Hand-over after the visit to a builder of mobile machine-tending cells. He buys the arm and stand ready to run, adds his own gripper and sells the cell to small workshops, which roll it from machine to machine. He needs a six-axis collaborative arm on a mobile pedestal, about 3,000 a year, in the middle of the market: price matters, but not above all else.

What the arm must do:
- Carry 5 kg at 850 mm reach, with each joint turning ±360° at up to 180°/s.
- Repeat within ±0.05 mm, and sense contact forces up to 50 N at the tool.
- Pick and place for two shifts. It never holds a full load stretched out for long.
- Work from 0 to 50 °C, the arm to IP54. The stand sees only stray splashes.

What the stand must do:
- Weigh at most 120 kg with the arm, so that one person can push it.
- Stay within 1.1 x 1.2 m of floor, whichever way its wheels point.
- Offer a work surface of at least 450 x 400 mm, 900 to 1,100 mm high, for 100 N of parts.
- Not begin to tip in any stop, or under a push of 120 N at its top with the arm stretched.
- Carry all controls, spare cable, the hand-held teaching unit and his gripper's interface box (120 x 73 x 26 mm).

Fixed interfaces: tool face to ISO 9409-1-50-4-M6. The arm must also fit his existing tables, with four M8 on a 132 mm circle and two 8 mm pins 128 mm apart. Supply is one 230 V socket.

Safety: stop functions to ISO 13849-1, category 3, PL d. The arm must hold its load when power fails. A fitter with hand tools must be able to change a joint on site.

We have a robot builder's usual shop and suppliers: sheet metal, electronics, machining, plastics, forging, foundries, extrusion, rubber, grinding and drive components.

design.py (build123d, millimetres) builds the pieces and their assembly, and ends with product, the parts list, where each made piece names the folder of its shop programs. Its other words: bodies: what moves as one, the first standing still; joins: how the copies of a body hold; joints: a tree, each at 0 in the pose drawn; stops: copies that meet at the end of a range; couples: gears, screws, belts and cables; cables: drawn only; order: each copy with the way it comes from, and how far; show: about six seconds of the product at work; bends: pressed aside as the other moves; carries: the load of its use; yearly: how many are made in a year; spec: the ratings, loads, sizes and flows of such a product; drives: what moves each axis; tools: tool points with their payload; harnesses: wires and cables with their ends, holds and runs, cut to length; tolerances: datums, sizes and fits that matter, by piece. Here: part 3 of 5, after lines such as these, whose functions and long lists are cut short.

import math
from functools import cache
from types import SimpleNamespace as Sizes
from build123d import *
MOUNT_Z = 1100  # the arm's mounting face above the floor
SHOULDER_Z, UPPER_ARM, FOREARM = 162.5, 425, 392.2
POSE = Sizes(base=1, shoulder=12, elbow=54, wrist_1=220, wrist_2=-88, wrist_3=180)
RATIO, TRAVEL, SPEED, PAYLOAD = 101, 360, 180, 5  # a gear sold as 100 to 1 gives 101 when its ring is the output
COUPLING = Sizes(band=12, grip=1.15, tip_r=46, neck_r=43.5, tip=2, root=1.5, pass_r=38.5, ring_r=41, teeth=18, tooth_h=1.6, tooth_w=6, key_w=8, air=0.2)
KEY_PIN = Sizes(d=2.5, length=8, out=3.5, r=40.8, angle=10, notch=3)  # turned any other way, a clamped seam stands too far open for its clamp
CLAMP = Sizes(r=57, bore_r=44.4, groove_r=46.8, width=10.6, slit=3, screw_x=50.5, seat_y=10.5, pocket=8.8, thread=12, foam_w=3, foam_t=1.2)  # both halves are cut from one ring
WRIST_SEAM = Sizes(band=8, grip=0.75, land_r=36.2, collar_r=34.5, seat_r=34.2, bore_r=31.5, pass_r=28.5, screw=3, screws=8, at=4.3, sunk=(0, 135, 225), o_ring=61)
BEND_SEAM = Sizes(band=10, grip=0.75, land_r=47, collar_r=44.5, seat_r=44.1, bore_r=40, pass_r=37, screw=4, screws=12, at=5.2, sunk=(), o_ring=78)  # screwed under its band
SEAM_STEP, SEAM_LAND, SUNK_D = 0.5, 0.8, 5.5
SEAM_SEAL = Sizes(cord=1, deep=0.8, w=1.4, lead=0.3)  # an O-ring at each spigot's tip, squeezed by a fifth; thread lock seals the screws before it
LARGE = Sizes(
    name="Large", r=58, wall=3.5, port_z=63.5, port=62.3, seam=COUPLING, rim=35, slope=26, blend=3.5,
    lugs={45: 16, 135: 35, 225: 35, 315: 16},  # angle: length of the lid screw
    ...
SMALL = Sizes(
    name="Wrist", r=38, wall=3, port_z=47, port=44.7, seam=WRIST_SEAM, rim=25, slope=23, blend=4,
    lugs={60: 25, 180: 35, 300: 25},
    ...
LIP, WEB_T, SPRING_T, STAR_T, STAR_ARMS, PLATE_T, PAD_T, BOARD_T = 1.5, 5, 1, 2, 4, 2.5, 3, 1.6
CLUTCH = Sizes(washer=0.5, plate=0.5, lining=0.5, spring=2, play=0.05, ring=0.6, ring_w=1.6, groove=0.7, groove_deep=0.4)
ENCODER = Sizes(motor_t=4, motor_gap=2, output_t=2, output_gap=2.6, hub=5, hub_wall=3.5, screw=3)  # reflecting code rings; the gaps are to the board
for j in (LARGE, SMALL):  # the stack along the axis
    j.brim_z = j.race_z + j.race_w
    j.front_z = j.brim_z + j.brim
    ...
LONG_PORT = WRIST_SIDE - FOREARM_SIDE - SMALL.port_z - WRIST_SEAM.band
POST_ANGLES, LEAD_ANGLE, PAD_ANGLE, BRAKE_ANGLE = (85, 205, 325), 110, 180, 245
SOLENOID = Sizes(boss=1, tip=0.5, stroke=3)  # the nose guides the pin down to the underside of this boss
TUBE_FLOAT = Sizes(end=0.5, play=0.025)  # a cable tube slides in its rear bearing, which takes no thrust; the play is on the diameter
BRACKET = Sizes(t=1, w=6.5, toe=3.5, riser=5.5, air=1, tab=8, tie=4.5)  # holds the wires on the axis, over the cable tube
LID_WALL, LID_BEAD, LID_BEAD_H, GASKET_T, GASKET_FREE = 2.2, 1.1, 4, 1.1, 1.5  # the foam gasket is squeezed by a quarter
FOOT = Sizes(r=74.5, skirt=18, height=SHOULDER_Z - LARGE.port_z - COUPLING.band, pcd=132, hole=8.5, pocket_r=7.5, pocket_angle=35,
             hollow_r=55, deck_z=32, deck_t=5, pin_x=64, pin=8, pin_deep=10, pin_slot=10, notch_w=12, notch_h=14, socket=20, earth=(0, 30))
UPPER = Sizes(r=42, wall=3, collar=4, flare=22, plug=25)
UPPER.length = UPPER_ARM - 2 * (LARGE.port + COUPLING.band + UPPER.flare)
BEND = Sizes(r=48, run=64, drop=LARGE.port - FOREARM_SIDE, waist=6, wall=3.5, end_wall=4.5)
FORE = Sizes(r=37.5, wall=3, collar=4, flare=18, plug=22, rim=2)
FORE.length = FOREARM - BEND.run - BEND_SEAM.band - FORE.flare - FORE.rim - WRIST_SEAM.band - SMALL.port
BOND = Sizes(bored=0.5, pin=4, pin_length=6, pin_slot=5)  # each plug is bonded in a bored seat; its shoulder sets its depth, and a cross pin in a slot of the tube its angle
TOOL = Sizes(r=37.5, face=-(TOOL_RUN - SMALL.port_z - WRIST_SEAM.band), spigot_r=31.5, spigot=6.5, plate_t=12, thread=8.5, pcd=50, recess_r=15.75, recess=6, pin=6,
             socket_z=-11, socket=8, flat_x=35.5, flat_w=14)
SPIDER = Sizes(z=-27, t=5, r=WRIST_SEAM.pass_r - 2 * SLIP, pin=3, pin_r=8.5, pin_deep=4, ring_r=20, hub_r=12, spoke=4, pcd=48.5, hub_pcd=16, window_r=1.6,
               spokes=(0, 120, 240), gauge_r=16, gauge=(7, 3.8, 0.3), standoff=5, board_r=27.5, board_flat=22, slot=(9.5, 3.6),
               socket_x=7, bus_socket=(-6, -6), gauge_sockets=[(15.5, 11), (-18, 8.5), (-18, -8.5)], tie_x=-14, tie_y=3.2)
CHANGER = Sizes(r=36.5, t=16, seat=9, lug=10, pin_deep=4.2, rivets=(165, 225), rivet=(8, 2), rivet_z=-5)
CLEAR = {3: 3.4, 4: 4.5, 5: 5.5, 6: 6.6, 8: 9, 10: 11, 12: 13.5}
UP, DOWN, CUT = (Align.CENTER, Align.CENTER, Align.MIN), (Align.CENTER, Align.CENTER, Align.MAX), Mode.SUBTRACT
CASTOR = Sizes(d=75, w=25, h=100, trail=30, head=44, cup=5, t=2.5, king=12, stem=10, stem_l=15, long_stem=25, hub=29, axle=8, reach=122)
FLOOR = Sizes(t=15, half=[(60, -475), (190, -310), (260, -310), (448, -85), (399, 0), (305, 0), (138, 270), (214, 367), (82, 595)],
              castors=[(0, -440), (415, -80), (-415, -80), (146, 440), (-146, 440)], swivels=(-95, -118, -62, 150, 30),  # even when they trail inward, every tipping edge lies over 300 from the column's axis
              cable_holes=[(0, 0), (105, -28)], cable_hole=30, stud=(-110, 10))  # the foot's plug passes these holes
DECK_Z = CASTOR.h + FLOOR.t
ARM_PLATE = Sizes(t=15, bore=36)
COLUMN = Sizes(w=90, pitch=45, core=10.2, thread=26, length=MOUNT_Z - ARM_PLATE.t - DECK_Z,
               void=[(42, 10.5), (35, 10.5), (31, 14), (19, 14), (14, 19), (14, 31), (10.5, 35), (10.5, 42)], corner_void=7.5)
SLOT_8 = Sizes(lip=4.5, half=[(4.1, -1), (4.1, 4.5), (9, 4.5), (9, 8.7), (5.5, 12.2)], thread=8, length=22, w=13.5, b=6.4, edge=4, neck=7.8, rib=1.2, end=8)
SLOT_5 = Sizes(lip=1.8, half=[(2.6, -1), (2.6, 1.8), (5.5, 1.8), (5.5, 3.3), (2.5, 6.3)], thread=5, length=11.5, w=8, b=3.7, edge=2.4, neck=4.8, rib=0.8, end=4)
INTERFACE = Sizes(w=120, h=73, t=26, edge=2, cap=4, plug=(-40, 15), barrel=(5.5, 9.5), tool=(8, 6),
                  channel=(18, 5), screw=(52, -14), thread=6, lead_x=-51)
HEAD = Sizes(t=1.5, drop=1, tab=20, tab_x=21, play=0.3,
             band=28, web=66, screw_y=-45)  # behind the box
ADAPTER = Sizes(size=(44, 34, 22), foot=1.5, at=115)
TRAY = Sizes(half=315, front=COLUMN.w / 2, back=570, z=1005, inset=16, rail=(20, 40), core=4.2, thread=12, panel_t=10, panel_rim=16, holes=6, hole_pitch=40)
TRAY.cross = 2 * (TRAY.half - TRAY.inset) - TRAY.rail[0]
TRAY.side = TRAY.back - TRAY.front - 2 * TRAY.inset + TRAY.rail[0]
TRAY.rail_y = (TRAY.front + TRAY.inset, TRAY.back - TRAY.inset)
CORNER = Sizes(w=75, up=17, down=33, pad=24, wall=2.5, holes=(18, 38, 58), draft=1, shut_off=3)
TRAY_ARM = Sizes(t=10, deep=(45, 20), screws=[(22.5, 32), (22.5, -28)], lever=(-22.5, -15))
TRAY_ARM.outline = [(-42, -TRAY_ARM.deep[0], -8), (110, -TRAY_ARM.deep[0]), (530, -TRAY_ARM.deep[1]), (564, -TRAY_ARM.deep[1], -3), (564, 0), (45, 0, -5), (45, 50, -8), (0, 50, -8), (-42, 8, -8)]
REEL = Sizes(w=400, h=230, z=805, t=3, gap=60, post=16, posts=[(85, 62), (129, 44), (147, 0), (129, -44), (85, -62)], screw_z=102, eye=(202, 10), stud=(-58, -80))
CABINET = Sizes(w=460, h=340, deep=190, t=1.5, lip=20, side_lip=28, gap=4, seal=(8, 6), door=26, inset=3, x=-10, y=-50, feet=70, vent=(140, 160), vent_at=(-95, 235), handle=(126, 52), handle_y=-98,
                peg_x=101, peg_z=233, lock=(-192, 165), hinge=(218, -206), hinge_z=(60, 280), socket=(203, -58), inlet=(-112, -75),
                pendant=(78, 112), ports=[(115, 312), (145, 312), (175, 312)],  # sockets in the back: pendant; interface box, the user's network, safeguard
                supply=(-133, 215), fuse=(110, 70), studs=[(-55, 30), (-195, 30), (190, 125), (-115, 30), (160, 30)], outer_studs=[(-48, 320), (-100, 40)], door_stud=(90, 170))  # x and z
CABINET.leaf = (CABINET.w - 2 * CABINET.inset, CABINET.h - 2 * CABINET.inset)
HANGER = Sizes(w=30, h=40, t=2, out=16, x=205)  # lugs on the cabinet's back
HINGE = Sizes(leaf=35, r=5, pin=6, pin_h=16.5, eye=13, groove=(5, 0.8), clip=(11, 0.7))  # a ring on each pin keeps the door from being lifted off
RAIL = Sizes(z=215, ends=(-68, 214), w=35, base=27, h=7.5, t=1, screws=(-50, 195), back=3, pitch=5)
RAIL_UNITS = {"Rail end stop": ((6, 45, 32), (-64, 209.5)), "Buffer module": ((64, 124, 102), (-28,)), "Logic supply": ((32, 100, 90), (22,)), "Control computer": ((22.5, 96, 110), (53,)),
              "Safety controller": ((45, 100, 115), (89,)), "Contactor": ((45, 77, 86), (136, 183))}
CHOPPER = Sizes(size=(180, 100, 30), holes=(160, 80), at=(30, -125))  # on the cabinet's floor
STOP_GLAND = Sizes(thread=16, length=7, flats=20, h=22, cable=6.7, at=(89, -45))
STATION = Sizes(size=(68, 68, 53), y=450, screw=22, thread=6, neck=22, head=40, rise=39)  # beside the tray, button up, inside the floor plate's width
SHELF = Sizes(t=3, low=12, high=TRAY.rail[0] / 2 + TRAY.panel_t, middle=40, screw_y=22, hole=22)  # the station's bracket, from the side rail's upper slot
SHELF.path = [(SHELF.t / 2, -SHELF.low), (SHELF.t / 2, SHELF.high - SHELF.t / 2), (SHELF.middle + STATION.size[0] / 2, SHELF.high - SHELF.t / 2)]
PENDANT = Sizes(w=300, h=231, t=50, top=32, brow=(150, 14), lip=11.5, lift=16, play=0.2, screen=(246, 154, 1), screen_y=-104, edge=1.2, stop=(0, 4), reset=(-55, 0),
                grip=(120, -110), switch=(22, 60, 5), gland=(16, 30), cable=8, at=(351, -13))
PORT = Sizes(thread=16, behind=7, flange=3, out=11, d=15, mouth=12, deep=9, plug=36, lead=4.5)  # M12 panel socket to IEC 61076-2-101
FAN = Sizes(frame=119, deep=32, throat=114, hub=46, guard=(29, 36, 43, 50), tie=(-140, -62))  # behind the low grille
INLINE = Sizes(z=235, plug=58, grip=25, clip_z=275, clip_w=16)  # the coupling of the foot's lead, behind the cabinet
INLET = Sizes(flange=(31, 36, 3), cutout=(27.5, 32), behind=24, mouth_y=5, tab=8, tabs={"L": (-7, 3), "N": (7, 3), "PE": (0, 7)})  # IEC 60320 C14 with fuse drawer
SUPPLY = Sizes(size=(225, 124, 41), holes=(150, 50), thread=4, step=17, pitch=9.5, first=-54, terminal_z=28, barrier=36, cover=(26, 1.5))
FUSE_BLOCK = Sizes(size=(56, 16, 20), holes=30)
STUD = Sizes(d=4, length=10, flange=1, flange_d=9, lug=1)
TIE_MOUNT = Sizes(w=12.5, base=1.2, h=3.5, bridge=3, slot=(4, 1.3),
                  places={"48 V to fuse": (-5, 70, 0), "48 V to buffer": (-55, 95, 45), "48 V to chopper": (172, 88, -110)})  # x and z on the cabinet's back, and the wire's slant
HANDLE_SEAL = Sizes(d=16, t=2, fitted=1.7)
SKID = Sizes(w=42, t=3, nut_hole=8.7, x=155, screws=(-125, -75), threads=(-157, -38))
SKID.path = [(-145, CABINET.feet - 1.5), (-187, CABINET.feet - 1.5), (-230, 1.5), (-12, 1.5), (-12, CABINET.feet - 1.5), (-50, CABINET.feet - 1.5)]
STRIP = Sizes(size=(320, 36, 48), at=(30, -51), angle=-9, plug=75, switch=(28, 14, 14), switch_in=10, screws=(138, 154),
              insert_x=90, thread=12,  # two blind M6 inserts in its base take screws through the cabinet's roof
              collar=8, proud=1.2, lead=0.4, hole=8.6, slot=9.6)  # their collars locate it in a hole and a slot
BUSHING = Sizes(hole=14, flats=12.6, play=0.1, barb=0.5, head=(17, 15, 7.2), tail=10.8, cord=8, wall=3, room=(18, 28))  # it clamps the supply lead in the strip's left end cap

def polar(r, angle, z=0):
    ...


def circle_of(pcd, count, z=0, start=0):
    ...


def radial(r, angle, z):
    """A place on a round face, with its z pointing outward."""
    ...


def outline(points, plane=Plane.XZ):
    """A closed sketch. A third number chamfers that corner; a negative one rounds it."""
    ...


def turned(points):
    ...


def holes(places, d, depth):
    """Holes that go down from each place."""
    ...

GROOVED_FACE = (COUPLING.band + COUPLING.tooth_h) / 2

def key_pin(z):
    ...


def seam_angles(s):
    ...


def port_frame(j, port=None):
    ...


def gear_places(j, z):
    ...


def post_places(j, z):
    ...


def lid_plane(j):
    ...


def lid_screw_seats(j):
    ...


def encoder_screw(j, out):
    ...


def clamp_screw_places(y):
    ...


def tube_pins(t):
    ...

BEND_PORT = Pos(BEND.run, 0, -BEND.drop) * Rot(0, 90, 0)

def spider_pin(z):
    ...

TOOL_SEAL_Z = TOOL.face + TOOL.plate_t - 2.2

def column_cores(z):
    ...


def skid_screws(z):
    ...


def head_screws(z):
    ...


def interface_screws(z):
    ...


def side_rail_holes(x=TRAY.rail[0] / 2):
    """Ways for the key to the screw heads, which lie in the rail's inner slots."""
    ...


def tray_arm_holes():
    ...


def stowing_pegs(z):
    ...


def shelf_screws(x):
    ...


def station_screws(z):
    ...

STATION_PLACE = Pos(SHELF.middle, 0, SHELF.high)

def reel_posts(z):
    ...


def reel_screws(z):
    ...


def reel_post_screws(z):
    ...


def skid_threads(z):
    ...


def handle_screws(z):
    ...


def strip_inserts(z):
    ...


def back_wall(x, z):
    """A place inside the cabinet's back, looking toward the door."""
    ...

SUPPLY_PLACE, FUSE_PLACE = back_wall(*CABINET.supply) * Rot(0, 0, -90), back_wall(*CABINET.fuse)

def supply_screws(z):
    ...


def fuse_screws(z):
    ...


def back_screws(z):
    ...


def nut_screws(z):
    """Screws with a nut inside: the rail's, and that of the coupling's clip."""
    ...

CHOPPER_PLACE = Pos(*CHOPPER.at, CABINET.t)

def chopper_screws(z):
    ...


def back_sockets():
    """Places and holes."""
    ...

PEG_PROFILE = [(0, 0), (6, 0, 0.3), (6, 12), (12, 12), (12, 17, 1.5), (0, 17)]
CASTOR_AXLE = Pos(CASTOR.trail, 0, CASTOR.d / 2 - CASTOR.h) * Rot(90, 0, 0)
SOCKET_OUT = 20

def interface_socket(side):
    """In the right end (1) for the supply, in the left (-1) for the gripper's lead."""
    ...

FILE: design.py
def make_din_rail():
    r = RAIL
    half = [(r.base / 2, 0), (r.base / 2, r.h - r.t), (r.w / 2, r.h - r.t), (r.w / 2, r.h), (r.base / 2 - r.t, r.h), (r.base / 2 - r.t, r.t)]
    with BuildPart() as rail:
        extrude(outline(half + [(-y, z) for y, z in half[::-1]], Plane.YZ.offset(r.ends[0])), r.ends[1] - r.ends[0], dir=(1, 0, 0))
        holes([(x, 0, r.t) for x in r.screws], CLEAR[4], r.t)
    return rail.part


def make_rail_unit(piece):
    """A case that latches behind the rail's lips. Its terminals, in the top and the bottom, aren't drawn"""
    r, (width, height, depth) = RAIL, RAIL_UNITS[piece][0]
    lip, under = r.w / 2 + 0.05, r.h - r.t - 0.05
    half = [(lip, r.h), (lip, under), (lip - 0.65, under), (lip + 0.5, r.back), (height / 2, r.back), (height / 2, depth, 5)]
    with BuildPart() as unit:
        extrude(outline(half + [(-p[0], *p[1:]) for p in half[::-1]], Plane.YZ), width / 2, both=True)
    return unit.part


def make_tie_mount():
    """The wire lies along x, over the bridge."""
    m = TIE_MOUNT
    with BuildPart() as mount:
        Box(m.w, m.w, m.base, align=UP)
        Box(m.w - 3, m.bridge, m.h, align=UP)
        with Locations((0, 0, m.base)):
            Box(m.slot[0], m.w, m.slot[1], align=UP, mode=CUT)
    return mount.part


def make_brake_chopper():
    length, width, height = CHOPPER.size
    with BuildPart() as chopper:
        Box(length, width, height, align=UP)
        with Locations((0, -15, height)), GridLocations(0, 9, 1, 7):  # fins over the resistor
            Box(length, 5, height, mode=CUT)
        holes(chopper_screws(SUPPLY.thread), 4, SUPPLY.thread)
    return chopper.part


def make_stop_station():
    """Its gland points down through the bracket."""
    s = STATION
    with BuildPart() as case:
        with BuildSketch():
            RectangleRounded(*s.size[:2], 5)
        extrude(amount=s.size[2])
        Cylinder(STOP_GLAND.flats / 2, STOP_GLAND.h, align=DOWN)
        holes(station_screws(s.thread), 4, s.thread)
    return case.part


PENDANT_GLAND = Pos(0, PENDANT.top - PENDANT.h, PENDANT.t / 2) * Rot(90, 0, 0)


def make_teach_pendant():
    p, (neck, *_), (head, high, _) = PENDANT, PEG_PROFILE[1], PEG_PROFILE[4]
    half = [(p.w / 2, p.top - p.h, -20), (p.w / 2, p.top - p.brow[1], -20), (p.brow[0] / 2 + p.brow[1], p.top - p.brow[1], -8), (p.brow[0] / 2, p.top, -8)]
    with BuildPart() as case:
        extrude(outline(half + [(-x, y, r) for x, y, r in half[::-1]], Plane.XY), p.t, dir=(0, 0, 1))
        fillet(case.edges().group_by(Axis.Z)[-1], 5)
        with Locations((0, p.screen_y, p.t)):
            Box(p.screen[0] + 2 * p.edge, p.screen[1] + 2 * p.edge, p.screen[2], align=DOWN, mode=CUT)
        with Locations(PENDANT_GLAND):
            Cone(p.gland[0] / 2, p.cable / 2 + 1, p.gland[1], align=UP)
        for r, low in ((neck, 0), (head, p.lip)):  # keyholes
            with BuildSketch(Pos(0, -p.play - p.lift / 2, low)):
                with GridLocations(2 * CABINET.peg_x, 0, 2, 1):
                    SlotCenterToCenter(p.lift, 2 * (r + p.play + bool(low)), rotation=90)
            extrude(amount=high + 1 - low, mode=CUT)
        holes([(side * CABINET.peg_x, -p.lift, high) for side in (-1, 1)], 2 * head + 1, high)
    return case.part


def make_stop_button():
    s = STATION
    return turned([(0, 0), (s.neck / 2 + 4, 0), (s.neck / 2 + 4, 12), (s.neck / 2, 12), (s.neck / 2, s.rise - 14), (s.head / 2, s.rise - 14), (s.head / 2, s.rise, -8), (0, s.rise)])


def make_mains_inlet():
    i, latch = INLET, -CABINET.t - 0.1
    with BuildPart() as inlet:
        Box(*i.flange, align=UP)
        Box(*(side - 0.4 for side in i.cutout), i.behind, align=DOWN)
        extrude(outline([(i.cutout[0] / 2 + 0.8, latch), (-i.cutout[0] / 2 - 0.8, latch), (0.5 - i.cutout[0] / 2, latch - 7), (i.cutout[0] / 2 - 0.5, latch - 7)]), 4, both=True)
        with Locations((0, i.mouth_y, i.flange[2])):
            Box(24, 16, 17, align=DOWN, mode=CUT)
        with Locations((0, -10, i.flange[2])):  # fuse drawer
            Box(24, 8, 1.5, align=DOWN, mode=CUT)
            Box(23, 7, 1.5, align=DOWN)
        with Locations(*[(*p, -i.behind) for p in i.tabs.values()]):
            Box(0.8, 6.3, i.tab, align=DOWN)
    return inlet.part


def supply_terminal(k):
    """From the left: L, N, earth, three of 0 V and three of 48 V."""
    return (SUPPLY.size[0] / 2, SUPPLY.first + k * SUPPLY.pitch, SUPPLY.terminal_z)


def make_power_supply():
    s, (length, width, height) = SUPPLY, SUPPLY.size
    with BuildPart() as supply:
        with Locations((-s.step / 2, 0)):
            Box(length - s.step, width, height, align=UP)
        with Locations(((length - s.step) / 2, supply_terminal(4)[1])):
            Box(s.step, 9 * s.pitch + 1.5, s.terminal_z + 4, align=UP)
            with GridLocations(0, s.pitch, 1, 10):
                Box(s.step, 1.5, s.barrier, align=UP)
        holes([(38 - length / 2, 0, height)], 60, 1)  # fan
        with Locations((26, 0, height)), GridLocations(8, 0, 15, 1):
            Box(4, width - 24, 2, mode=CUT)
        holes(supply_screws(s.thread), 4, s.thread)
    return supply.part


def make_terminal_cover():
    """It clips over the barriers, and reaches past the ferrules."""
    s, (length, t) = SUPPLY, SUPPLY.cover
    with BuildPart() as cover:
        with Locations((s.size[0] / 2 - s.step + length / 2, supply_terminal(4)[1], s.terminal_z - 4)):
            Box(length, 9 * s.pitch + 1.5 + 2 * t, s.barrier - s.terminal_z + 4 + t, align=UP)
            Box(length, 9 * s.pitch + 1.5, s.barrier - s.terminal_z + 4, align=UP, mode=CUT)
    return cover.part


def make_fuse_block():
    with BuildPart() as block:
        Box(*FUSE_BLOCK.size, align=UP)
        fillet(block.edges().filter_by(Axis.X).group_by(Axis.Z)[-1], 3)
        holes(fuse_screws(SUPPLY.thread), 4, SUPPLY.thread)
    return block.part


def make_earth_stud():
    return turned([(0, 0), (STUD.flange_d / 2, 0), (STUD.flange_d / 2, STUD.flange), (STUD.d / 2, STUD.flange), (STUD.d / 2, STUD.length, 0.4), (0, STUD.length)])


def make_lock_nut():
    with BuildPart() as nut:
        with BuildSketch():
            RegularPolygon(3.5, 6, major_radius=False)
        extrude(amount=3.2)
        Cylinder(3.2, 5, align=UP)
        Hole(STUD.d / 2)
    return nut.part


def make_clinch_nut():
    return turned([(3, -0.9), (SKID.nut_hole / 2, -0.9), (SKID.nut_hole / 2, 0), (5.5, 0), (5.5, 4), (3, 4)])


def make_floor_grommet():
    """Slit along one side, so that it goes on after the plug has passed."""
    r = FLOOR.cable_hole / 2
    return turned([(r - 6, -FLOOR.t, -2), (r, -FLOOR.t, 1), (r, 0), (r + 2.5, 0), (r + 2.5, 2), (r - 6, 2, -2)])


def make_mains_connector():
    with BuildPart() as plug:
        Box(24, 16, 17, align=DOWN)
        with Locations((0, 10, 0)):
            Box(26, 44, 22, align=UP)
    return plug.part


SWITCH_PLACE = radial(STRIP.size[0] / 2 - STRIP.switch_in, 0, STRIP.size[2] / 2)
BUSHING_PLACE = radial(STRIP.size[0] / 2, 180, STRIP.size[2] / 2)


STRIP_SCREWS = [Pos(side * x, -STRIP.size[1] / 2 - 1, STRIP.size[2] / 2) * Rot(90, 0, 0) for side in (-1, 1) for x in STRIP.screws]


def flatted_round(d, flats, plane=Plane.XY):
    with BuildSketch(plane) as sketch:
        Circle(d / 2)
        Rectangle(2 * d, flats, mode=Mode.INTERSECT)
    return sketch.sketch


def make_power_strip():
    """The lead's terminals lie under the left end cap, which is drawn in one with the case"""
    length, width, height = STRIP.size
    with BuildPart() as strip:
        Box(length, width, height, align=UP)
        fillet(strip.edges().filter_by(Axis.X), 3)
        with GridLocations(length - 30, 0, 2, 1):  # end caps
            Box(30, width + 2, height + 1, align=UP)
        holes([(x, 0, height) for x in (-100, -50, 25, STRIP.plug, ADAPTER.at)], 20, 8)
        holes(STRIP_SCREWS, 3, 8)
        with Locations(SWITCH_PLACE):
            Box(*STRIP.switch, align=UP, mode=CUT)
        with Locations(*strip_inserts(0)):
            Cylinder(STRIP.collar / 2, STRIP.proud, align=DOWN)
        chamfer(strip.edges().group_by(Axis.Z)[0], STRIP.lead)
        holes(strip_inserts(STRIP.thread - STRIP.proud), 6, STRIP.thread)
        extrude(flatted_round(BUSHING.hole, BUSHING.flats, Plane(BUSHING_PLACE)), -BUSHING.wall, mode=CUT)
        holes([BUSHING_PLACE * Pos(0, 0, -BUSHING.wall)], *BUSHING.room)
    return strip.part


def make_lead_bushing():
    """Two hinged halves close on the cord and snap in behind the wall; flats keep it from twisting. Their split and ridges aren't drawn"""
    b = BUSHING
    neck, behind = b.hole / 2 - b.play, -b.wall - b.play
    with BuildPart() as bushing:
        revolve(outline([(0, 0), (0, -b.tail), (neck - 0.8, -b.tail), (b.hole / 2 + b.barb, behind), (neck, behind), (neck, 0)]), Axis.Z)
        Box(b.head[0], b.flats - 2 * b.play, b.tail, align=DOWN, mode=Mode.INTERSECT)
        extrude(flatted_round(*b.head[:2]), b.head[2])
        fillet(bushing.edges().group_by(Axis.Z)[-1], 0.8)
        Hole(b.cord / 2)
    return bushing.part


def make_mains_plug():
    return turned([(0, -8), (10, -8), (10, 0), (16, 0), (15, 20, -5), (0, 20)])


def make_mains_adapter():
    with BuildPart() as adapter:
        with Locations((0, 0, ADAPTER.foot)):
            Box(*ADAPTER.size, align=UP)
        fillet(adapter.edges() - adapter.edges().group_by(Axis.Z)[0], 4)
        Cylinder(14, ADAPTER.foot, align=UP)
        Cylinder(10, 8, align=DOWN)
    return adapter.part


# ================================================================ where each copy stands, what holds it, and the order of assembly
PLACES, BODIES, JOINS, JOINTS, COUPLES, DRIVES, STOPS, ORDER = {}, {"stand": []}, [], [], [], [], [], []
STUDS, MOUNTS, FLIP = {}, {}, Rot(180, 0, 0)


def put(piece, body, place):
    PLACES.setdefault(piece, []).append(place)
    name = f"{piece}-{len(PLACES[piece])}"
    BODIES.setdefault(body, []).append(name)
    return name


def at(frame, *point):
    return [round(v, 4) for v in (frame * Pos(*(point or (0, 0, 0)))).position]


def way(frame, x=0, y=0, z=1):
    return [round(v, 6) for v in (frame * Pos(x, y, z)).position - frame.position]


def fit(steps, piece, body, place, travel=40, side=(0, 0, 1), to=None, by=None):
    """Puts a copy in from that side of its own frame, and joins it."""
    name = put(piece, body, place)
    steps.append({"put": [name], "from": way(place, *side), "travel": travel} if steps else {"put": [name]})
    if to:
        JOINS.append([name, to, by])
    return name


def screw(steps, piece, body, places, travel=45):
    names = [put(piece, body, p) for p in places]
    steps.append({"put": names, "from": way(places[0]), "travel": travel})
    return names


def stretch(steps, piece, body, place, on=None):
    name = put(piece, body, place)
    steps.append({"put": [name], "in_place": "opened"})
    if on:
        JOINS.append([name, on, "press"])  # its own stretch holds it in its groove


def bring(steps, group, made, side, travel):
    steps += [{"group": group, "steps": made}, {"put": ["@" + group], "from": side, "travel": travel}]


def hinge(name, on, moves, frame, **more):
    JOINTS.append({"name": name, "type": "hinge", "on": on, "moves": moves, "at": at(frame), "axis": way(frame), **more})


def earth_stud(steps, name, body, place, on, travel=40):
    """It is masked when its weldment is coated. Its nut stands off by the wire's lug."""
    STUDS[name] = fit(steps, "Earth stud", body, place, travel, to=on, by="weld"), place
    fit(steps, "Earth nut", body, place * Pos(0, 0, STUD.flange + STUD.lug), travel)

def tie_mount(steps, name, place, on, travel=40):
    MOUNTS[name] = {"tie": fit(steps, "Tie mount", "stand", place, travel, to=on, by="glue"), "at": at(place, 0, 0, TIE_MOUNT.h + 4), "along": way(place, 1, 0, 0)}


def build_interface():
    """The box slides sideways into its bracket, so it comes out with the arm in place."""
    fit(ORDER, "Head bracket", "stand", HEAD_FRAME)
    screw(ORDER, "Head bracket screw", "stand", [HEAD_FRAME * Pos(p) for p in head_screws(HEAD.t)])
    frame = HEAD_FRAME * Pos(0, 0, HEAD.t)
    box = [put("Interface box", "stand", frame), put("Interface end cap", "stand", frame)]
    ORDER.append({"put": box, "from": [-1, 0, 0], "travel": INTERFACE.w + 10})
    screw(ORDER, "Interface screw", "stand", [frame * Pos(p) * FLIP for p in interface_screws(-HEAD.t)], COLUMN.w + 10)
    fit(ORDER, "Interface power plug", "stand", frame * interface_socket(1), to=box[0], by="press")  # its contact spring holds it
    fit(ORDER, "Interface tool plug", "stand", frame * interface_socket(-1))


def build_column():
    earth_stud(ORDER, "floor plate", "stand", Pos(*FLOOR.stud, DECK_Z), fit(ORDER, "Floor plate", "stand", Pos(0, 0, CASTOR.h)))
    for k, ((x, y), swivel) in enumerate(zip(FLOOR.castors, FLOOR.swivels), 1):
        frame, fork, wheel = Pos(x, y, CASTOR.h) * Rot(0, 0, swivel), f"castor fork {k}", f"castor wheel {k}"
        unit = [put("Castor head" if k > 1 else "Front castor head", "stand", frame), put("Castor fork", fork, frame), put("Castor pedal", fork, frame), put("Castor wheel", wheel, frame * CASTOR_AXLE)]
        ORDER.append({"put": unit, "from": [0, 0, -1], "travel": 40})
        hinge(f"castor swivel {k}", "stand", fork, frame, holds_by=unit[:2])
        hinge(f"castor roll {k}", fork, wheel, frame * CASTOR_AXLE, holds_by=unit[1::2])
    fit(ORDER, "Column", "stand", Pos(0, 0, DECK_Z))
    screw(ORDER, "Column screw", "stand", [Pos(p) * FLIP for p in column_cores(CASTOR.h)])
    for place in (Pos(*FLOOR.cable_holes[0], CASTOR.h) * FLIP, Pos(*FLOOR.cable_holes[1], DECK_Z)):
        fit(ORDER, "Floor grommet", "stand", place, to="Floor plate-1", by="press")
    nuts = [REEL_FRAME * Pos(p) * Rot(0, 0, 90) for p in reel_screws(-SLOT_8.lip)]
    nuts += [HEAD_FRAME * Pos(p) * Rot(0, 0, 90) for p in head_screws(-SLOT_8.lip)]
    nuts += [arm_fixing(side, p, -SLOT_8.lip) for side in (-1, 1) for p in (*TRAY_ARM.screws, TRAY_ARM.lever)]
    for place in sorted(nuts, key=lambda p: p.position.Z):
        ORDER.append({"put": [put("Column slot nut", "stand", place)], "from": [0, 0, 1], "travel": round(MOUNT_Z + 10 - place.position.Z)})
    build_interface()
    head = []
    plate = fit(head, "Arm plate", "stand", Pos(0, 0, MOUNT_Z - ARM_PLATE.t))
    for p in circle_of(2 * FOOT.pin_x, 2, MOUNT_Z - 12):
        fit(head, "Foot dowel", "stand", Pos(p), to=plate, by="press")
    bring(ORDER, "column head", head, [0, 0, 1], 100)
    screw(ORDER, "Column screw", "stand", [Pos(p) for p in column_cores(MOUNT_Z)])


def arm_fixing(side, point, out):
    return Pos(side * (COLUMN.w / 2 + out), point[0], TRAY.z - TRAY.rail[1] + point[1]) * Rot(0, side * 90, 0) * Rot(0, 0, 90 + side * 90)


def hang_pendant(pegs):
    p, frame = PENDANT, PENDANT_FRAME
    unit = [put("Teach pendant", "stand", frame), put("Pendant screen", "stand", frame * Pos(0, p.screen_y, p.t - p.screen[2])), put("Pendant stop button", "stand", frame * Pos(*p.stop, p.t)),
            put("Reset button", "stand", frame * Pos(*p.reset, p.t)), put("Enabling switch", "stand", frame * Pos(*p.grip) * FLIP)]
    ORDER.append({"put": unit, "path": [[0, 0, p.lift], [-25, 0, 0], [0, 0, -90], [-TRAY.half, 0, 0]]})
    JOINS.extend([unit[0], peg, "rests"] for peg in pegs)


def build_tray():
    t, under, frame = TRAY, TRAY.z - TRAY.rail[1], []
    middle, arms = (t.front + t.back) / 2, [Pos(x, 0, under) * Plane.YZ.location for x in (-COLUMN.w / 2 - TRAY_ARM.t, COLUMN.w / 2)]
    for side, place in zip((-1, 1), arms):
        fit(ORDER, "Tray arm", "stand", place, side=(0, 0, side))
        screw(ORDER, "Tray arm screw", "stand", [arm_fixing(side, p, TRAY_ARM.t) for p in TRAY_ARM.screws])
        screw(ORDER, "Clamp lever", "stand", [arm_fixing(side, TRAY_ARM.lever, TRAY_ARM.t)])
        if side < 0:
            pegs = screw(ORDER, "Pendant peg", "stand", [place * Pos(p) * FLIP for p in stowing_pegs(0)])
            screw(ORDER, "Peg screw", "stand", [place * Pos(p) for p in stowing_pegs(TRAY_ARM.t)])
    sides = [Pos(side * (t.half - t.inset), middle, t.z - t.rail[1] / 2) * Rot(0, 0, 90 - side * 90) * Rot(90, 0, 0) for side in (-1, 1)]
    left = fit(frame, "Tray side rail", "stand", sides[0])
    for p in shelf_screws(-SLOT_5.lip)[::-1]:
        fit(frame, "Rail slot nut", "stand", SHELF_FRAME * p, 180, (-1, 0, 0))
    for name, end, y in zip(("front rail", "rear rail"), (-1, 1), t.rail_y):
        rail = []
        fit(rail, "Tray cross rail", "stand", Pos(0, y, t.z - t.rail[1] / 2) * Plane.YZ.location)
        for side in (-1, 1):
            fit(rail, "Rail slot nut", "stand", Pos(side * (COLUMN.w + TRAY_ARM.t) / 2, y, under + SLOT_5.lip) * FLIP, 360, (1, 0, 0))
        for place in sides:  # the heads slide into the side rails, and are tightened through them
            heads = [place * p for p in side_rail_holes(SLOT_5.lip - t.rail[0] / 2)]
            screw(rail, "Tray frame screw", "stand", [p for p in heads if abs(p.position.Y - y) < 1])
        bring(frame, name, rail, [0, end, 0], 40)
    fit(frame, "Tray side rail", "stand", sides[1], t.side + 20)
    for side, end in ((1, 1), (-1, 1), (1, -1), (-1, -1)):
        place, hand = Pos(side * t.half, t.front if end > 0 else t.back, t.z) * Rot(0, 0, 90 - end * 90), side * end
        spots = [place * Pos(-hand * t.inset, y, 0) for y in CORNER.holes[::-2]]
        for p in spots:
            fit(frame, "Rail slot nut", "stand", p * Pos(0, 0, -SLOT_5.lip) * Rot(0, 0, 90), 70, (-1, 0, 0))
        fit(frame, "Right corner block" if hand > 0 else "Left corner block", "stand", place, 60)
        screw(frame, "Corner block screw", "stand", [p * Pos(0, 0, CORNER.wall) for p in spots])
    bring(ORDER, "tray frame", frame, [0, 1, 0], 560)
    for name, hole in zip(("Long tray screw", "Short tray screw"), tray_arm_holes()):
        screw(ORDER, name, "stand", [place * hole for place in arms], 60)
    fit(ORDER, "Stop bracket", "stand", SHELF_FRAME, side=(1, 0, 0))
    screw(ORDER, "Stop bracket screw", "stand", [SHELF_FRAME * p for p in shelf_screws(SHELF.t)], 90)
    place = SHELF_FRAME * STATION_PLACE
    ORDER.append({"put": [put("Stop station", "stand", place), put("Stop button", "stand", place * Pos(0, 0, STATION.size[2]))], "from": [0, 0, 1], "travel": 40})
    screw(ORDER, "Stop station screw", "stand", [place * Pos(p) * FLIP for p in station_screws(-SHELF.t)], 60)
    for name, y in (("side rail", 330), ("corner", 150)):  # on the rails' inner faces
        tie_mount(ORDER, name, Pos(t.inset + t.rail[0] / 2 - t.half, y, t.z - t.rail[1] / 2) * Rot(0, 90, 0) * Rot(0, 0, -90), left)
    for name, x in (("front rail", -150), ("drop", 95)):
        tie_mount(ORDER, name, Pos(x, t.rail_y[0] + t.rail[0] / 2, t.z - t.rail[1] / 2) * Rot(-90, 0, 0), "Tray cross rail-1")
        ORDER[-1] = {"put": ORDER[-1]["put"], "path": [[0, 20, 0], [0, 0, -120]]}
    for name, angle, z in (("column back", 90, 450), ("column side", 180, 860)):
        tie_mount(ORDER, name, radial(COLUMN.w / 2, angle, z), "Column-1")
    panel = put("Tray panel", "stand", Pos(0, middle, t.z))
    ORDER.append({"put": [panel], "path": [[0, 0, 30], [0, 560, 0]]})
    JOINS.extend([panel, f"Tray cross rail-{k}", "rests"] for k in (1, 2))
    hang_pendant(pegs)


def build_reel():
    back = []
    earth_stud(back, "reel", "stand", REEL_FRAME * Pos(*REEL.stud) * FLIP, fit(back, "Reel back plate", "stand", REEL_FRAME))
    tie_mount(ORDER, "reel earth", Pos(-COLUMN.w / 2, 10 - COLUMN.w / 2, REEL.z - 190) * Rot(0, -90, 0), "Column-1")
    bring(ORDER, "reel back", back, [0, -1, 0], 40)
    screw(ORDER, "Reel screw", "stand", [REEL_FRAME * Pos(p) for p in reel_screws(REEL.t)])
    front = []
    plate = fit(front, "Reel front plate", "stand", REEL_FRAME * Pos(0, 0, REEL.t + REEL.gap))
    for p in reel_posts(REEL.t + REEL.gap):
        fit(front, "Reel post", "stand", REEL_FRAME * Pos(p) * FLIP, to=plate, by="weld")  # MIG fillet
    bring(ORDER, "reel front", front, [0, -1, 0], 40)
    screw(ORDER, "Sheet screw", "stand", [REEL_FRAME * Pos(p) * FLIP for p in reel_post_screws(0)])


def through_door(steps, *first):
    """The last step's copies come in by the cabinet's open front."""
    steps[-1] = {"put": steps[-1]["put"], "path": [*first, [0, -CABINET.deep - 30, 0]]}


def screw_through_roof(steps, kind, places):
    """From inside, each screw on a sealing washer. places: on top of the roof."""
    for piece, under in (("Handle sealing washer", 0), (kind, HANDLE_SEAL.fitted)):
        screw(steps, piece, "stand", [p * Pos(0, 0, -CABINET.t - under) * FLIP for p in places])
        through_door(steps, [0, 0, -50])


def build_cabinet():
    c, frame, case, door = CABINET, CABINET_FRAME, [], []
    for side in (-1, 1):
        foot = []
        skid = fit(foot, "Cabinet foot", "stand", frame * Pos(side * SKID.x, 0, -c.feet))
        for y in SKID.threads:
            fit(foot, "Foot clinch nut", "stand", frame * Pos(side * SKID.x, y, -SKID.t) * FLIP, 15, to=skid, by="press")
        bring(ORDER, "left foot" if side < 0 else "right foot", foot, [0, 0, 1], 40)
    screw(ORDER, "Sheet screw", "stand", [Pos(p) for p in skid_screws(DECK_Z + SKID.t)], 90)
    shell = fit(case, "Cabinet shell", "stand", frame)
    walls = [frame * Pos(side * c.w / 2, 0, c.h / 2) * Rot(0, 90 - side * 90, 0) for side in (1, -1)]
    sides = [fit(case, "Cabinet side", "stand", place, side=(1, 0, 0), to=shell, by="weld") for place in walls]  # TIG corner seams
    pins = [frame * Pos(*c.hinge, z) for z in c.hinge_z]
    leaves = [fit(case, "Door hinge pin leaf", "stand", place, side=(0, -1, 0), to=sides[0], by="weld") for place in pins]
    for side in (-1, 1):
        fit(case, "Cabinet lug", "stand", frame * Pos(side * HANGER.x, HANGER.t, c.h + HANGER.out - HANGER.h / 2) * Rot(90, 0, 0), side=(0, 0, -1), to=shell, by="weld")
    for name, p in zip(("inlet", "supply", "to door", "0 V", "socket"), c.studs):
        earth_stud(case, name, "stand", frame * back_wall(*p), shell, c.deep + 30)
    for name, p in zip(("to reel", "to floor plate"), c.outer_studs):
        earth_stud(case, name, "stand", frame * back_wall(*p) * Pos(0, 0, -c.t) * FLIP, shell)
    fit(case, "Cabinet handle", "stand", frame * Pos(0, c.handle_y, c.h))
    screw_through_roof(case, "Sheet screw", [frame * Pos(p) for p in handle_screws(c.h)])
    strip, rocker = put("Power strip", "stand", STRIP_FRAME), put("Power strip switch", "stand", STRIP_FRAME * SWITCH_PLACE)
    case.append({"put": [strip, rocker, *(put("Power strip screw", "stand", STRIP_FRAME * p) for p in STRIP_SCREWS)], "from": [0, 0, 1], "travel": 70})
    JOINS.append([rocker, strip, "snap"])
    screw_through_roof(case, "Strip fixing screw", [STRIP_FRAME * Pos(p) for p in strip_inserts(0)])  # locked by a dry nylon patch, which the strip's ABS bears
    fit(case, "Robot socket", "stand", frame * Pos(*c.socket, 0) * FLIP)
    fit(case, "Socket nut", "stand", frame * Pos(*c.socket, c.t))
    through_door(case, [0, 0, 50], [-60, 0, 0])
    fit(case, "Stop cable gland", "stand", frame * Pos(*STOP_GLAND.at, 0) * FLIP)
    fit(case, "Gland nut", "stand", frame * Pos(*STOP_GLAND.at, c.t))
    through_door(case, [0, 0, 50])
    inlet = fit(case, "Mains inlet", "stand", frame * Pos(*c.inlet, 0) * FLIP, to=shell, by="snap")
    outside, (pendant, *ports) = Pos(0, 0, -c.t) * FLIP, [frame * place for place, _ in back_sockets()]
    for piece, place in zip(("Pendant socket", "Network socket", "Network socket", "Safeguard socket"), (pendant, *ports)):
        fit(case, piece, "stand", place * outside)
        fit(case, "Socket nut" if place is pendant else "Gland nut", "stand", place)
        through_door(case, [0, -20, 0], [0, 0, -20])
    for piece, place in zip(("Network plug", "Network cap", "Safeguard bridge"), ports):
        fit(case, piece, "stand", place * outside * Pos(0, 0, PORT.out))
    case.append({"put": [put(piece, "stand", frame * SUPPLY_PLACE) for piece in ("Power supply", "Terminal cover")]})
    through_door(case, [0, -20, 0], [0, 0, -30])
    vents = [place * Pos(0, c.vent_at[0], c.vent_at[1] - c.h / 2) * Plane.YZ.location for place in walls]
    fit(case, "Filter fan", "stand", vents[1], to=sides[1], by="snap")
    fit(case, "Bus fuse", "stand", frame * FUSE_PLACE, c.deep + 30)
    screw(case, "Supply screw", "stand", [frame * p * FLIP for p in back_screws(-c.t)])
    *on_rail, on_clip = [frame * p for p in nut_screws(0)]
    rail = fit(case, "DIN rail", "stand", frame * back_wall(0, RAIL.z))
    through_door(case, [0, -60, 0], [-30, 0, 0])
    clip = fit(case, "Coupling clip", "stand", on_clip * outside)
    screw(case, "Rail screw", "stand", [p * outside for p in on_rail])
    screw(case, "Clip screw", "stand", [on_clip * outside * Pos(0, 0, 3)])
    screw(case, "Cabinet nut", "stand", [p * Pos(0, 0, RAIL.t) for p in on_rail] + [on_clip], c.deep + 30)
    for piece, (_, places) in RAIL_UNITS.items():
        for x in places:
            fit(case, piece, "stand", frame * back_wall(x, RAIL.z), to=rail, by="snap")
            through_door(case, *([[0, -96, 0], [178 - x, 0, 0]] * (x > 178)))
    for name, (x, z, slant) in TIE_MOUNT.places.items():
        tie_mount(case, name, frame * back_wall(x, z) * Rot(0, 0, slant), shell, c.deep + 30)
    tie_mount(case, "fan", frame * Pos(*FAN.tie, c.h - c.t) * FLIP, shell)
    through_door(case, [0, 0, -30])
    fit(case, "Brake chopper", "stand", frame * CHOPPER_PLACE)
    through_door(case, [0, 0, 50])
    screw(case, "Supply screw", "stand", [frame * CHOPPER_PLACE * Pos(p) * FLIP for p in chopper_screws(-c.t)])
    fit(case, "Robot plug", "stand", frame * Pos(*c.socket, -SOCKET_OUT) * FLIP)
    fit(case, "Mains connector", "stand", frame * Pos(*c.inlet, 0) * FLIP * Pos(0, INLET.mouth_y, INLET.flange[2]), to=inlet, by="press")  # its contact springs hold it
    bring(ORDER, "cabinet", case, [0, 0, 1], 70)
    screw(ORDER, "Sheet screw", "stand", [frame * Pos(p) for p in skid_threads(c.t)])
    through_door(ORDER, [0, 0, 50])
    fit(ORDER, "Pendant plug", "stand", pendant * outside * Pos(0, 0, SOCKET_OUT))
    fit(ORDER, "Cable coupling", "stand", Pos(*FLOOR.cable_holes[1], INLINE.z), side=(0, 1, 0), to=clip, by="snap")
    fit(ORDER, "Foot plug", "stand", Pos(*FLOOR.cable_holes[1], INLINE.z) * FLIP, 15)

    face = frame * Pos(0, -c.deep - c.gap - c.door, 0) * Rot(90, 0, 0)
    leaf = fit(door, "Cabinet door", "door", face * Pos(0, c.h / 2, 0) * FLIP)
    for place in pins:
        fit(door, "Door hinge eye leaf", "door", place, side=(0, 1, 0), to=leaf, by="weld")
    earth_stud(door, "door", "door", face * Pos(*c.door_stud, -c.t) * FLIP, leaf)
    pegs, lock = [face * Pos(x, c.peg_z, 0) for x in (-c.peg_x, c.peg_x)], face * Pos(*c.lock, 0)
    screw(door, "Pendant peg", "door", pegs)
    screw(door, "Sheet screw", "door", [p * Pos(0, 0, -c.t) * FLIP for p in pegs], 40)
    fit(door, "Door lock case", "door", lock)
    fit(door, "Door lock nut", "door", lock * Pos(0, 0, -c.t) * FLIP * Rot(0, 0, 30))
    tongue = fit(door, "Door lock tongue", "lock", lock, 50, (0, 0, -1))
    fit(ORDER, "Door seal", "stand", frame * Pos(0, -c.deep, c.h / 2) * Rot(90, 0, 0), to=shell, by="glue")
    ORDER.extend([{"group": "door", "steps": door}, {"put": ["@door"], "path": [[0, 0, HINGE.pin_h + 2], [12, 0, 0], [0, -60, 0]]}])  # a fitter hangs it on standing open
    for place, pin in zip(pins, leaves):
        clip = put("Hinge ring", "stand", place * Pos(0, 0, HINGE.eye + 0.2))
        ORDER.append({"put": [clip], "in_place": "opened"})
        JOINS.append([clip, pin, "snap"])
    hinge("door", "stand", "door", pins[0], range=[0, 90], after={"lock": 90}, holds_by="hand")
    hinge("lock", "door", "lock", lock, range=[0, 90], holds_by=[tongue, sides[1]])
    fit(ORDER, "Vent filter", "stand", vents[0], to=sides[0], by="snap")
    fit(ORDER, "Strain relief bushing", "stand", STRIP_FRAME * BUSHING_PLACE, 20, to=strip, by="snap")
    for piece, x in (("Mains plug", STRIP.plug), ("Mains adapter", ADAPTER.at)):
        fit(ORDER, piece, "stand", STRIP_FRAME * Pos(x, 0, STRIP.size[2]), to=strip, by="press")  # the outlet's contact springs hold it


def press_key_pin(steps, body, shoulder, into):
    fit(steps, "Seam key pin", body, shoulder * Pos(key_pin(GROOVED_FACE + KEY_PIN.out - KEY_PIN.length)), 15, to=into, by="press")


def press_cross_pins(steps, t, body, frame, plugs):
    for place, plug in zip(tube_pins(t), plugs):
        fit(steps, "Tube cross pin", body, frame * place * Pos(0, 0, -BOND.pin_length - 0.1), 15, to=plug, by="press")


def build_joint(axis, j, frame, output, case, link, housing_piece, angle):
    """One drive module, built aside. frame: its housing, on the body case; output: its flange, on the body link."""
    steps, rotor, n, out, deep = [], f"{axis} rotor", j.name, (0, 0, -1), j.tube_top + 15
    up = lambda z: frame * Pos(0, 0, z)

    def bearing(steps, piece, place, inner, outer, side, travel):
        rings = [put(f"{n} {piece} inner ring", inner, place), put(f"{n} {piece} outer ring", outer, place)]
        steps.append({"put": rings, "from": way(frame, *side), "travel": travel})
        return rings

    housing = fit(steps, housing_piece, case, frame)
    if j.seam is COUPLING:
        press_key_pin(steps, case, frame * port_frame(j), housing)
    stator = [put(f"{n} motor stator", case, up(j.stack_z)), put(f"{n} motor front winding", case, up(j.stack_z) * FLIP), put(f"{n} motor rear winding", case, up(j.stack_z + j.stack))]
    steps.append({"put": stator, "from": way(frame, *out), "travel": deep})
    JOINS.append([stator[0], housing, "glue"])
    fit(steps, f"{n} wave spring", case, up(j.spring_z), deep, out)

    spindle = []
    shaft = fit(spindle, f"{n} rotor shaft", rotor, frame)
    magnets = fit(spindle, f"{n} motor rotor", rotor, up(j.stack_z), 50, to=shaft, by="glue")
    JOINS.append([bearing(spindle, "shaft bearing", up(j.web_z), rotor, case, (0, 0, 1), 50)[0], shaft, "press"])
    cover = []
    plate = fit(cover, f"{n} front plate", case, frame)
    JOINS.append([bearing(cover, "shaft bearing", up(j.bearing_z), rotor, case, (0, 0, 1), 20)[0], shaft, "press"])
    fit(cover, f"{n} bore retaining ring", case, up(j.shoulder_z), 10, to=plate, by="snap")
    bring(spindle, f"{axis} front plate", cover, way(frame, *out), 50)
    fit(spindle, f"{n} retaining ring", rotor, up(j.bearing_z) * FLIP, 40, to=shaft, by="snap")
    fit(spindle, f"{n} input seal", case, up(j.input_seal_z) * FLIP, 40, to=plate, by="press")
    bring(steps, f"{axis} spindle", spindle, way(frame, *out), deep)

    flexspline = put(f"{n} flexspline", case, frame)
    cam, spline = put(f"{n} wave generator", rotor, frame), put(f"{n} circular spline", link, output)
    steps.append({"put": [flexspline, cam], "from": way(frame, *out), "travel": deep})
    JOINS.append([cam, shaft, "glue"])  # retaining compound
    steps.append({"put": [put(f"{n} output bearing outer ring", case, frame), put(f"{n} output bearing inner ring", link, output)], "from": way(frame, *out), "travel": deep})
    screw(steps, f"{n} gear screw", case, [frame * Pos(p) * FLIP for p in gear_places(j, j.race_z)], 60)
    steps.append({"put": [spline], "from": way(frame, *out), "travel": 30})
    fit(steps, f"{n} output seal", case, up(j.seal_z), 20, out, housing, "press")

    hub = []
    flange = fit(hub, f"{n} output flange", link, output)
    tube = fit(hub, f"{n} cable tube", link, output, 20, to=flange, by="glue")
    bring(steps, f"{axis} output", hub, way(frame, *out), deep)
    screw(steps, f"{n} output screw", link, [output * Pos(p) * FLIP for p in circle_of(j.output_pcd, j.screws, j.floor_z)])

    JOINS.append([bearing(steps, "tube bearing", up(j.shaft_top - j.tube_bearing[2]), link, rotor, (0, 0, 1), 50)[1], shaft, "glue"])
    fit(steps, f"{n} brake washer", rotor, up(j.spring_z), 60)
    fit(steps, f"{n} brake spring", rotor, up(j.spring_z + CLUTCH.washer), 60)
    keyed = fit(steps, f"{n} clutch plate", rotor, up(j.clutch_z), 60)
    lined = []
    star = fit(lined, f"{n} brake star", f"{axis} star", up(j.star_z) * Rot(0, 0, BRAKE_ANGLE + 180 / STAR_ARMS))
    linings = [fit(lined, f"{n} clutch lining", f"{axis} star", place, 10, to=star, by="glue") for place in (up(j.star_z) * FLIP, up(j.star_z + STAR_T))]
    bring(steps, f"{axis} lined star", lined, way(frame), 60)
    fit(steps, f"{n} clutch plate", rotor, up(j.clip_z - CLUTCH.plate), 60)
    fit(steps, f"{n} retaining ring", rotor, up(j.clip_z), 60, to=shaft, by="snap")
    fit(steps, f"{n} motor encoder ring", rotor, up(j.shaft_top - ENCODER.motor_t), 60, to=shaft, by="glue")
    cooler = []
    sink = fit(cooler, f"{n} cooling plate", case, up(j.plate_z))
    brake = frame * Pos(polar(j.pin_r, BRAKE_ANGLE, j.plate_z + PLATE_T))
    solenoid = [put(f"{n} brake solenoid", case, brake), put(f"{n} brake pin", f"{axis} brake pin", brake)]
    cooler.append({"put": solenoid, "from": way(frame), "travel": 15})
    fit(cooler, f"{n} thermal pad", case, frame * Rot(0, 0, PAD_ANGLE) * Pos(j.pad_r, 0, j.plate_z + PLATE_T), 10, to=sink, by="glue")
    bring(steps, f"{axis} cooling plate", cooler, way(frame), 60)
    board = fit(steps, f"{n} joint board", case, up(j.board_z), 50)
    *plain, shared = [frame * Pos(p) for p in post_places(j, j.board_z + BOARD_T)]
    screw(steps, f"{n} board screw", case, plain, 60)
    fit(steps, f"{n} output encoder ring", link, up(j.output_ring_z))
    fit(steps, "Encoder set screw", link, up(j.output_ring_z) * encoder_screw(j, ENCODER.screw - TUBE_FLOAT.play / 2), j.r)
    for mouth in (up(j.tube_top), up(j.floor_z) * FLIP):
        fit(steps, f"{n} cable bush", link, mouth, 30, to=tube, by="press")
    bracket = fit(steps, f"{n} cable bracket", case, up(j.board_z + BOARD_T) * Rot(0, 0, POST_ANGLES[-1]))
    screw(steps, "Large board screw" if j is LARGE else "Wrist bracket screw", case, [shared * Pos(0, 0, BRACKET.t)], 60)

    outward = link != LINKS[AXES.index(axis)]  # does the flange carry the rest of the arm, or the housing?
    # The range is the controller's; the user's program keeps the arm clear of itself and of its stand.
    hinge(axis, *((case, link) if outward else (link, case)), frame, range=[-TRAVEL - angle, TRAVEL - angle])
    hinge(rotor, case, rotor, frame)
    hinge(f"{axis} slip clutch", rotor, f"{axis} star", frame, holds_by=[keyed, linings[0]])
    COUPLES.append({"follows": rotor, "drive": axis, "ratio": RATIO if outward else -RATIO, "between": [cam, spline if outward else flexspline], "unit": True})
    DRIVES.append({"joint": axis, "by": [stator[0], magnets], "rated": j.rated, "peak": j.peak, "speed": SPEED, "brake": True})
    # The brake is drawn released. Without current, the solenoid's spring drops its pin between the arms of the star.
    JOINTS.append({"name": f"{axis} brake", "type": "slide", "on": case, "moves": f"{axis} brake pin", "at": at(brake), "axis": way(frame, *out), "range": [0, SOLENOID.stroke], "holds_by": solenoid})
    STOPS.extend({"joint": f"{axis} brake", "at": end, "between": solenoid[::-1]} for end in (0, SOLENOID.stroke))
    return Sizes(axis=axis, j=j, frame=frame, steps=steps, case=case, board=board, winding=stator[2], solenoid=solenoid[0], brake=brake, sink=sink, bracket=bracket)


def clamp_seam(shoulder, body):
    middle = shoulder * Pos(0, 0, COUPLING.band / 2)
    for piece, place in (("Tapped half clamp", middle * Rot(0, 0, 180)), ("Plain half clamp", middle)):
        steps = []
        half = fit(steps, piece, body, place)
        fit(steps, "Clamp seal", body, place, 60, (0, -1, 0), half, "glue")
        bring(ORDER, f"{half} with seal", steps, way(place, 0, 1, 0), 70)
    screw(ORDER, "Clamp screw", body, [middle * p for p in clamp_screw_places(CLAMP.seat_y)], 70)
    stretch(ORDER, "Large band", body, middle)


def seal_collar(steps, s, shoulder, body):
    """The greased O-ring is laid in the collar's corner first, so that it isn't pushed over the screw holes."""
    stretch(steps, "Wrist seam O-ring" if s is WRIST_SEAM else "Forearm seam O-ring", body, shoulder * Pos(0, 0, SEAM_STEP + SEAM_SEAL.w / 2))


def screwed_seam(s, shoulder, body):
    for angle in s.sunk:
        fit(ORDER, "Wrist seam countersunk screw", body, shoulder * radial(s.collar_r, angle, s.at), 15)
    for angle in seam_angles(s):
        fit(ORDER, "Wrist seam screw" if s is WRIST_SEAM else "Forearm screw", body, shoulder * radial(s.seat_r, angle, s.at), 15)
    middle = shoulder * Pos(0, 0, s.band / 2)
    if s is WRIST_SEAM:
        stretch(ORDER, "Wrist form ring", body, shoulder)
        stretch(ORDER, "Wear ring", body, middle)
        stretch(ORDER, "Wrist band", body, middle)
    else:
        stretch(ORDER, "Forearm form ring", body, shoulder)
        stretch(ORDER, "Forearm band", body, middle)

def build_arm():
    large, small, wide, narrow = port_frame(LARGE), port_frame(SMALL), Pos(0, 0, COUPLING.band), Pos(0, 0, WRIST_SEAM.band)
    foot = []
    press_key_pin(foot, "stand", Pos(0, 0, MOUNT_Z + FOOT.height), fit(foot, "Foot", "stand", Pos(0, 0, MOUNT_Z)))
    fit(foot, "Foot gland", "stand", Pos(0, 0, MOUNT_Z + FOOT.deck_z) * FLIP, 60)
    screw(foot, "Earth screw", "stand", [Pos(*FOOT.earth, MOUNT_Z + FOOT.deck_z + FOOT.deck_t + STUD.lug)], 70)
    bring(ORDER, "foot", foot, [0, 0, 1], 80)
    screw(ORDER, "Foot screw", "stand", [Pos(p) for p in circle_of(FOOT.pcd, 4, MOUNT_Z + FOOT.skirt, 45)], 100)

    modules, seam = [], Pos(0, 0, MOUNT_Z + FOOT.height)
    for k, angle in enumerate((POSE.base, POSE.shoulder)):  # these two stand on their output flanges
        frame = seam * wide * Rot(0, 0, 180 + angle)
        modules.append(build_joint(AXES[k], LARGE, frame, seam * wide, LINKS[k + 1], LINKS[k], "Large housing", angle))
        bring(ORDER, f"{AXES[k]} joint", modules[-1].steps, way(seam), 40)
        clamp_seam(seam, LINKS[k])
        seam = frame * large

    elbow, tube = frame * Pos(UPPER_ARM, 0, 0) * Rot(0, 0, 180), []
    pipe = fit(tube, "Upper tube", LINKS[2], seam * wide * Pos(0, 0, UPPER.flare))
    plugs = [fit(tube, "Upper tube end", LINKS[2], end * wide, 40, (0, 0, -1), pipe, "glue") for end in (seam, elbow * large)]
    press_cross_pins(tube, UPPER, LINKS[2], PLACES["Upper tube"][0], plugs)
    bring(ORDER, "upper tube", tube, way(seam), 40)
    clamp_seam(seam, LINKS[2])
    output = elbow * Rot(0, 0, -POSE.elbow)
    modules.append(build_joint(AXES[2], LARGE, elbow, output, LINKS[2], LINKS[3], "Large housing", 180 - POSE.elbow))
    bring(ORDER, "elbow joint", modules[-1].steps, way(seam), 40)
    clamp_seam(elbow * large, LINKS[2])

    bend_frame, bend = output * wide.inverse(), []
    press_key_pin(bend, LINKS[3], bend_frame, fit(bend, "Elbow bend", LINKS[3], bend_frame))
    bring(ORDER, "elbow bend", bend, way(bend_frame, 0, 0, -1), 40)
    clamp_seam(bend_frame, LINKS[3])
    seam, tube = bend_frame * BEND_PORT, []
    frame = bend_frame * Pos(FOREARM, 0, SMALL.port_z - BEND.drop) * Rot(0, 180, 0)
    pipe = fit(tube, "Forearm tube", LINKS[3], seam * Pos(0, 0, BEND_SEAM.band + FORE.flare))
    ends = (("Forearm flare", seam * Pos(0, 0, BEND_SEAM.band)), ("Forearm spigot", frame * small * narrow))
    plugs = [fit(tube, piece, LINKS[3], place, 40, (0, 0, -1), pipe, "glue") for piece, place in ends]
    press_cross_pins(tube, FORE, LINKS[3], PLACES["Forearm tube"][0], plugs)
    seal_collar(ORDER, BEND_SEAM, seam, LINKS[3])
    bring(ORDER, "forearm tube", tube, way(seam), 30)
    screwed_seam(BEND_SEAM, seam, LINKS[3])

    seam = frame * small
    for k, piece, port, angle in ((3, "Wrist housing", SMALL.port, POSE.wrist_1), (4, "Long wrist housing", LONG_PORT, POSE.wrist_2), (5, "Wrist housing", SMALL.port, POSE.wrist_3)):
        frame = seam * port_frame(SMALL, port).inverse()
        output = frame * Rot(0, 0, angle)
        modules.append(build_joint(AXES[k], SMALL, frame, output, LINKS[k], LINKS[k + 1], piece, angle % 360 - 180))
        seal_collar(modules[-1].steps, WRIST_SEAM, seam, LINKS[k])
        bring(ORDER, f"{AXES[k]} joint", modules[-1].steps, way(seam, 0, 0, -1), 30)
        screwed_seam(WRIST_SEAM, seam, LINKS[k])
        seam = output * narrow.inverse()
    return modules, bend_frame, seam


def build_tool(frame):
    s, body, steps, top = SPIDER, LINKS[6], [], SPIDER.z + SPIDER.t
    fit(steps, "Sensor sleeve", body, frame)
    gauged = []
    spider = fit(gauged, "Sensor spider", body, frame * Pos(0, 0, s.z))
    for angle in s.spokes:
        fit(gauged, "Strain gauge", body, frame * Rot(0, 0, angle) * Pos(s.gauge_r, 0, top), 10, to=spider, by="glue")
    bring(steps, "gauged spider", gauged, way(frame), 40)
    screw(steps, "Sensor screw", body, [frame * Pos(p) for p in circle_of(s.pcd, 3, top)])
    screw(steps, "Board standoff", body, [frame * radial(s.pcd / 2, a, top) * Rot(0, -90, 0) * Rot(0, 0, 30) for a in (60, 180, 300)])
    face = []
    flange = fit(face, "Tool flange", body, frame)
    stretch(face, "Tool flange O-ring", body, frame * Pos(0, 0, TOOL_SEAL_Z), flange)
    fit(face, "Sensor dowel", body, frame * Pos(spider_pin(s.z - s.pin_deep)), to=flange, by="press")
    bring(steps, "tool face", face, way(frame, 0, 0, -1), 25)
    screw(steps, "Sensor screw", body, [frame * Pos(p) for p in circle_of(s.hub_pcd, 6, top, 30)])
    fit(steps, "Tool board", body, frame * Pos(0, 0, top + s.standoff))
    screw(steps, "Tool board screw", body, [frame * Pos(p) for p in circle_of(s.pcd, 3, top + s.standoff + BOARD_T, 60)])
    fit(steps, "Tool socket", body, frame * radial(TOOL.flat_x, 0, TOOL.socket_z), 15)
    seal_collar(steps, WRIST_SEAM, frame, body)
    bring(ORDER, "sensor flange", steps, way(frame, 0, 0, -1), 30)
    screwed_seam(WRIST_SEAM, frame, body)
    fit(ORDER, "Tool dowel", body, frame * Pos(TOOL.pcd / 2, 0, TOOL.face + TOOL.recess) * FLIP, 15)
    c, place = CHANGER, frame * Pos(0, 0, TOOL.face)
    changer = [put("Tool changer", body, place)] + [put("Tool changer pin", body, place * radial(c.r - c.rivet[1], a, c.rivet_z)) for a in c.rivets]
    ORDER.append({"put": changer, "from": way(frame, 0, 0, -1), "travel": 20})
    screw(ORDER, "Tool screw", body, [frame * Pos(p) * FLIP for p in circle_of(TOOL.pcd, 4, TOOL.face - CHANGER.seat, 45)])


def close_lids():
    for m in MODULES:
        j, steps = m.j, []
        lid = fit(steps, f"{j.name} lid", m.case, m.frame)
        JOINS.append([put(f"{j.name} lid gasket", m.case, m.frame * lid_plane(j).offset(-GASKET_FREE).location), lid, "glue"])
        steps.append({"put": JOINS[-1][:1], "from": way(m.frame, 0, 0, -1), "travel": 60})
        bring(ORDER, f"{m.axis} lid", steps, way(m.frame), 55)
        for length, piece in ((16, "Short lid screw"), (25, "Middle lid screw"), (35, "Long lid screw")):
            if seats := [m.frame * Pos(p) for p, own in zip(lid_screw_seats(j), j.lugs.values()) if own == length]:
                screw(ORDER, piece, m.case, seats, 55)


AXES = ["base", "shoulder", "elbow", "wrist 1", "wrist 2", "wrist 3"]
LINKS = ["stand", "shoulder link", "upper arm", "forearm", "wrist 1 link", "wrist 2 link", "tool link"]
LARGE.rated, LARGE.peak, SMALL.rated, SMALL.peak = 67, 150, 7.8, 28  # N m: the gears' ratings at 2000 rpm, and the joints' limits. Motor and gear bear 106 (wrists 11) on average.
# On this pedestal the hardest stop on the shoulder's brake alone asks up to 0.87 of what the castors' span bears. The safety controller holds the drive there to 60 N m above the holding torque,
# which asks less than half of what the pedestal bears, and base and shoulder to 60 degrees a second; the full 180 are for an arm that is bolted down.
HEAD_FRAME = Pos(0, -COLUMN.w / 2, MOUNT_Z - ARM_PLATE.t - HEAD.drop) * Rot(90, 0, 0)
REEL_FRAME = Pos(0, -COLUMN.w / 2, REEL.z) * Rot(90, 0, 0)
CABINET_FRAME = Pos(CABINET.x, CABINET.y, DECK_Z + CABINET.feet)
SHELF_FRAME = Pos(TRAY.inset - TRAY.half - TRAY.rail[0] / 2, STATION.y, TRAY.z - TRAY.rail[0] / 2) * Rot(0, 0, 180)
PENDANT_FRAME = Pos(-COLUMN.w / 2 - TRAY_ARM.t, PENDANT.at[0], TRAY.z - TRAY.rail[1] + PENDANT.at[1]) * Rot(0, 0, -90) * Rot(90, 0, 0)
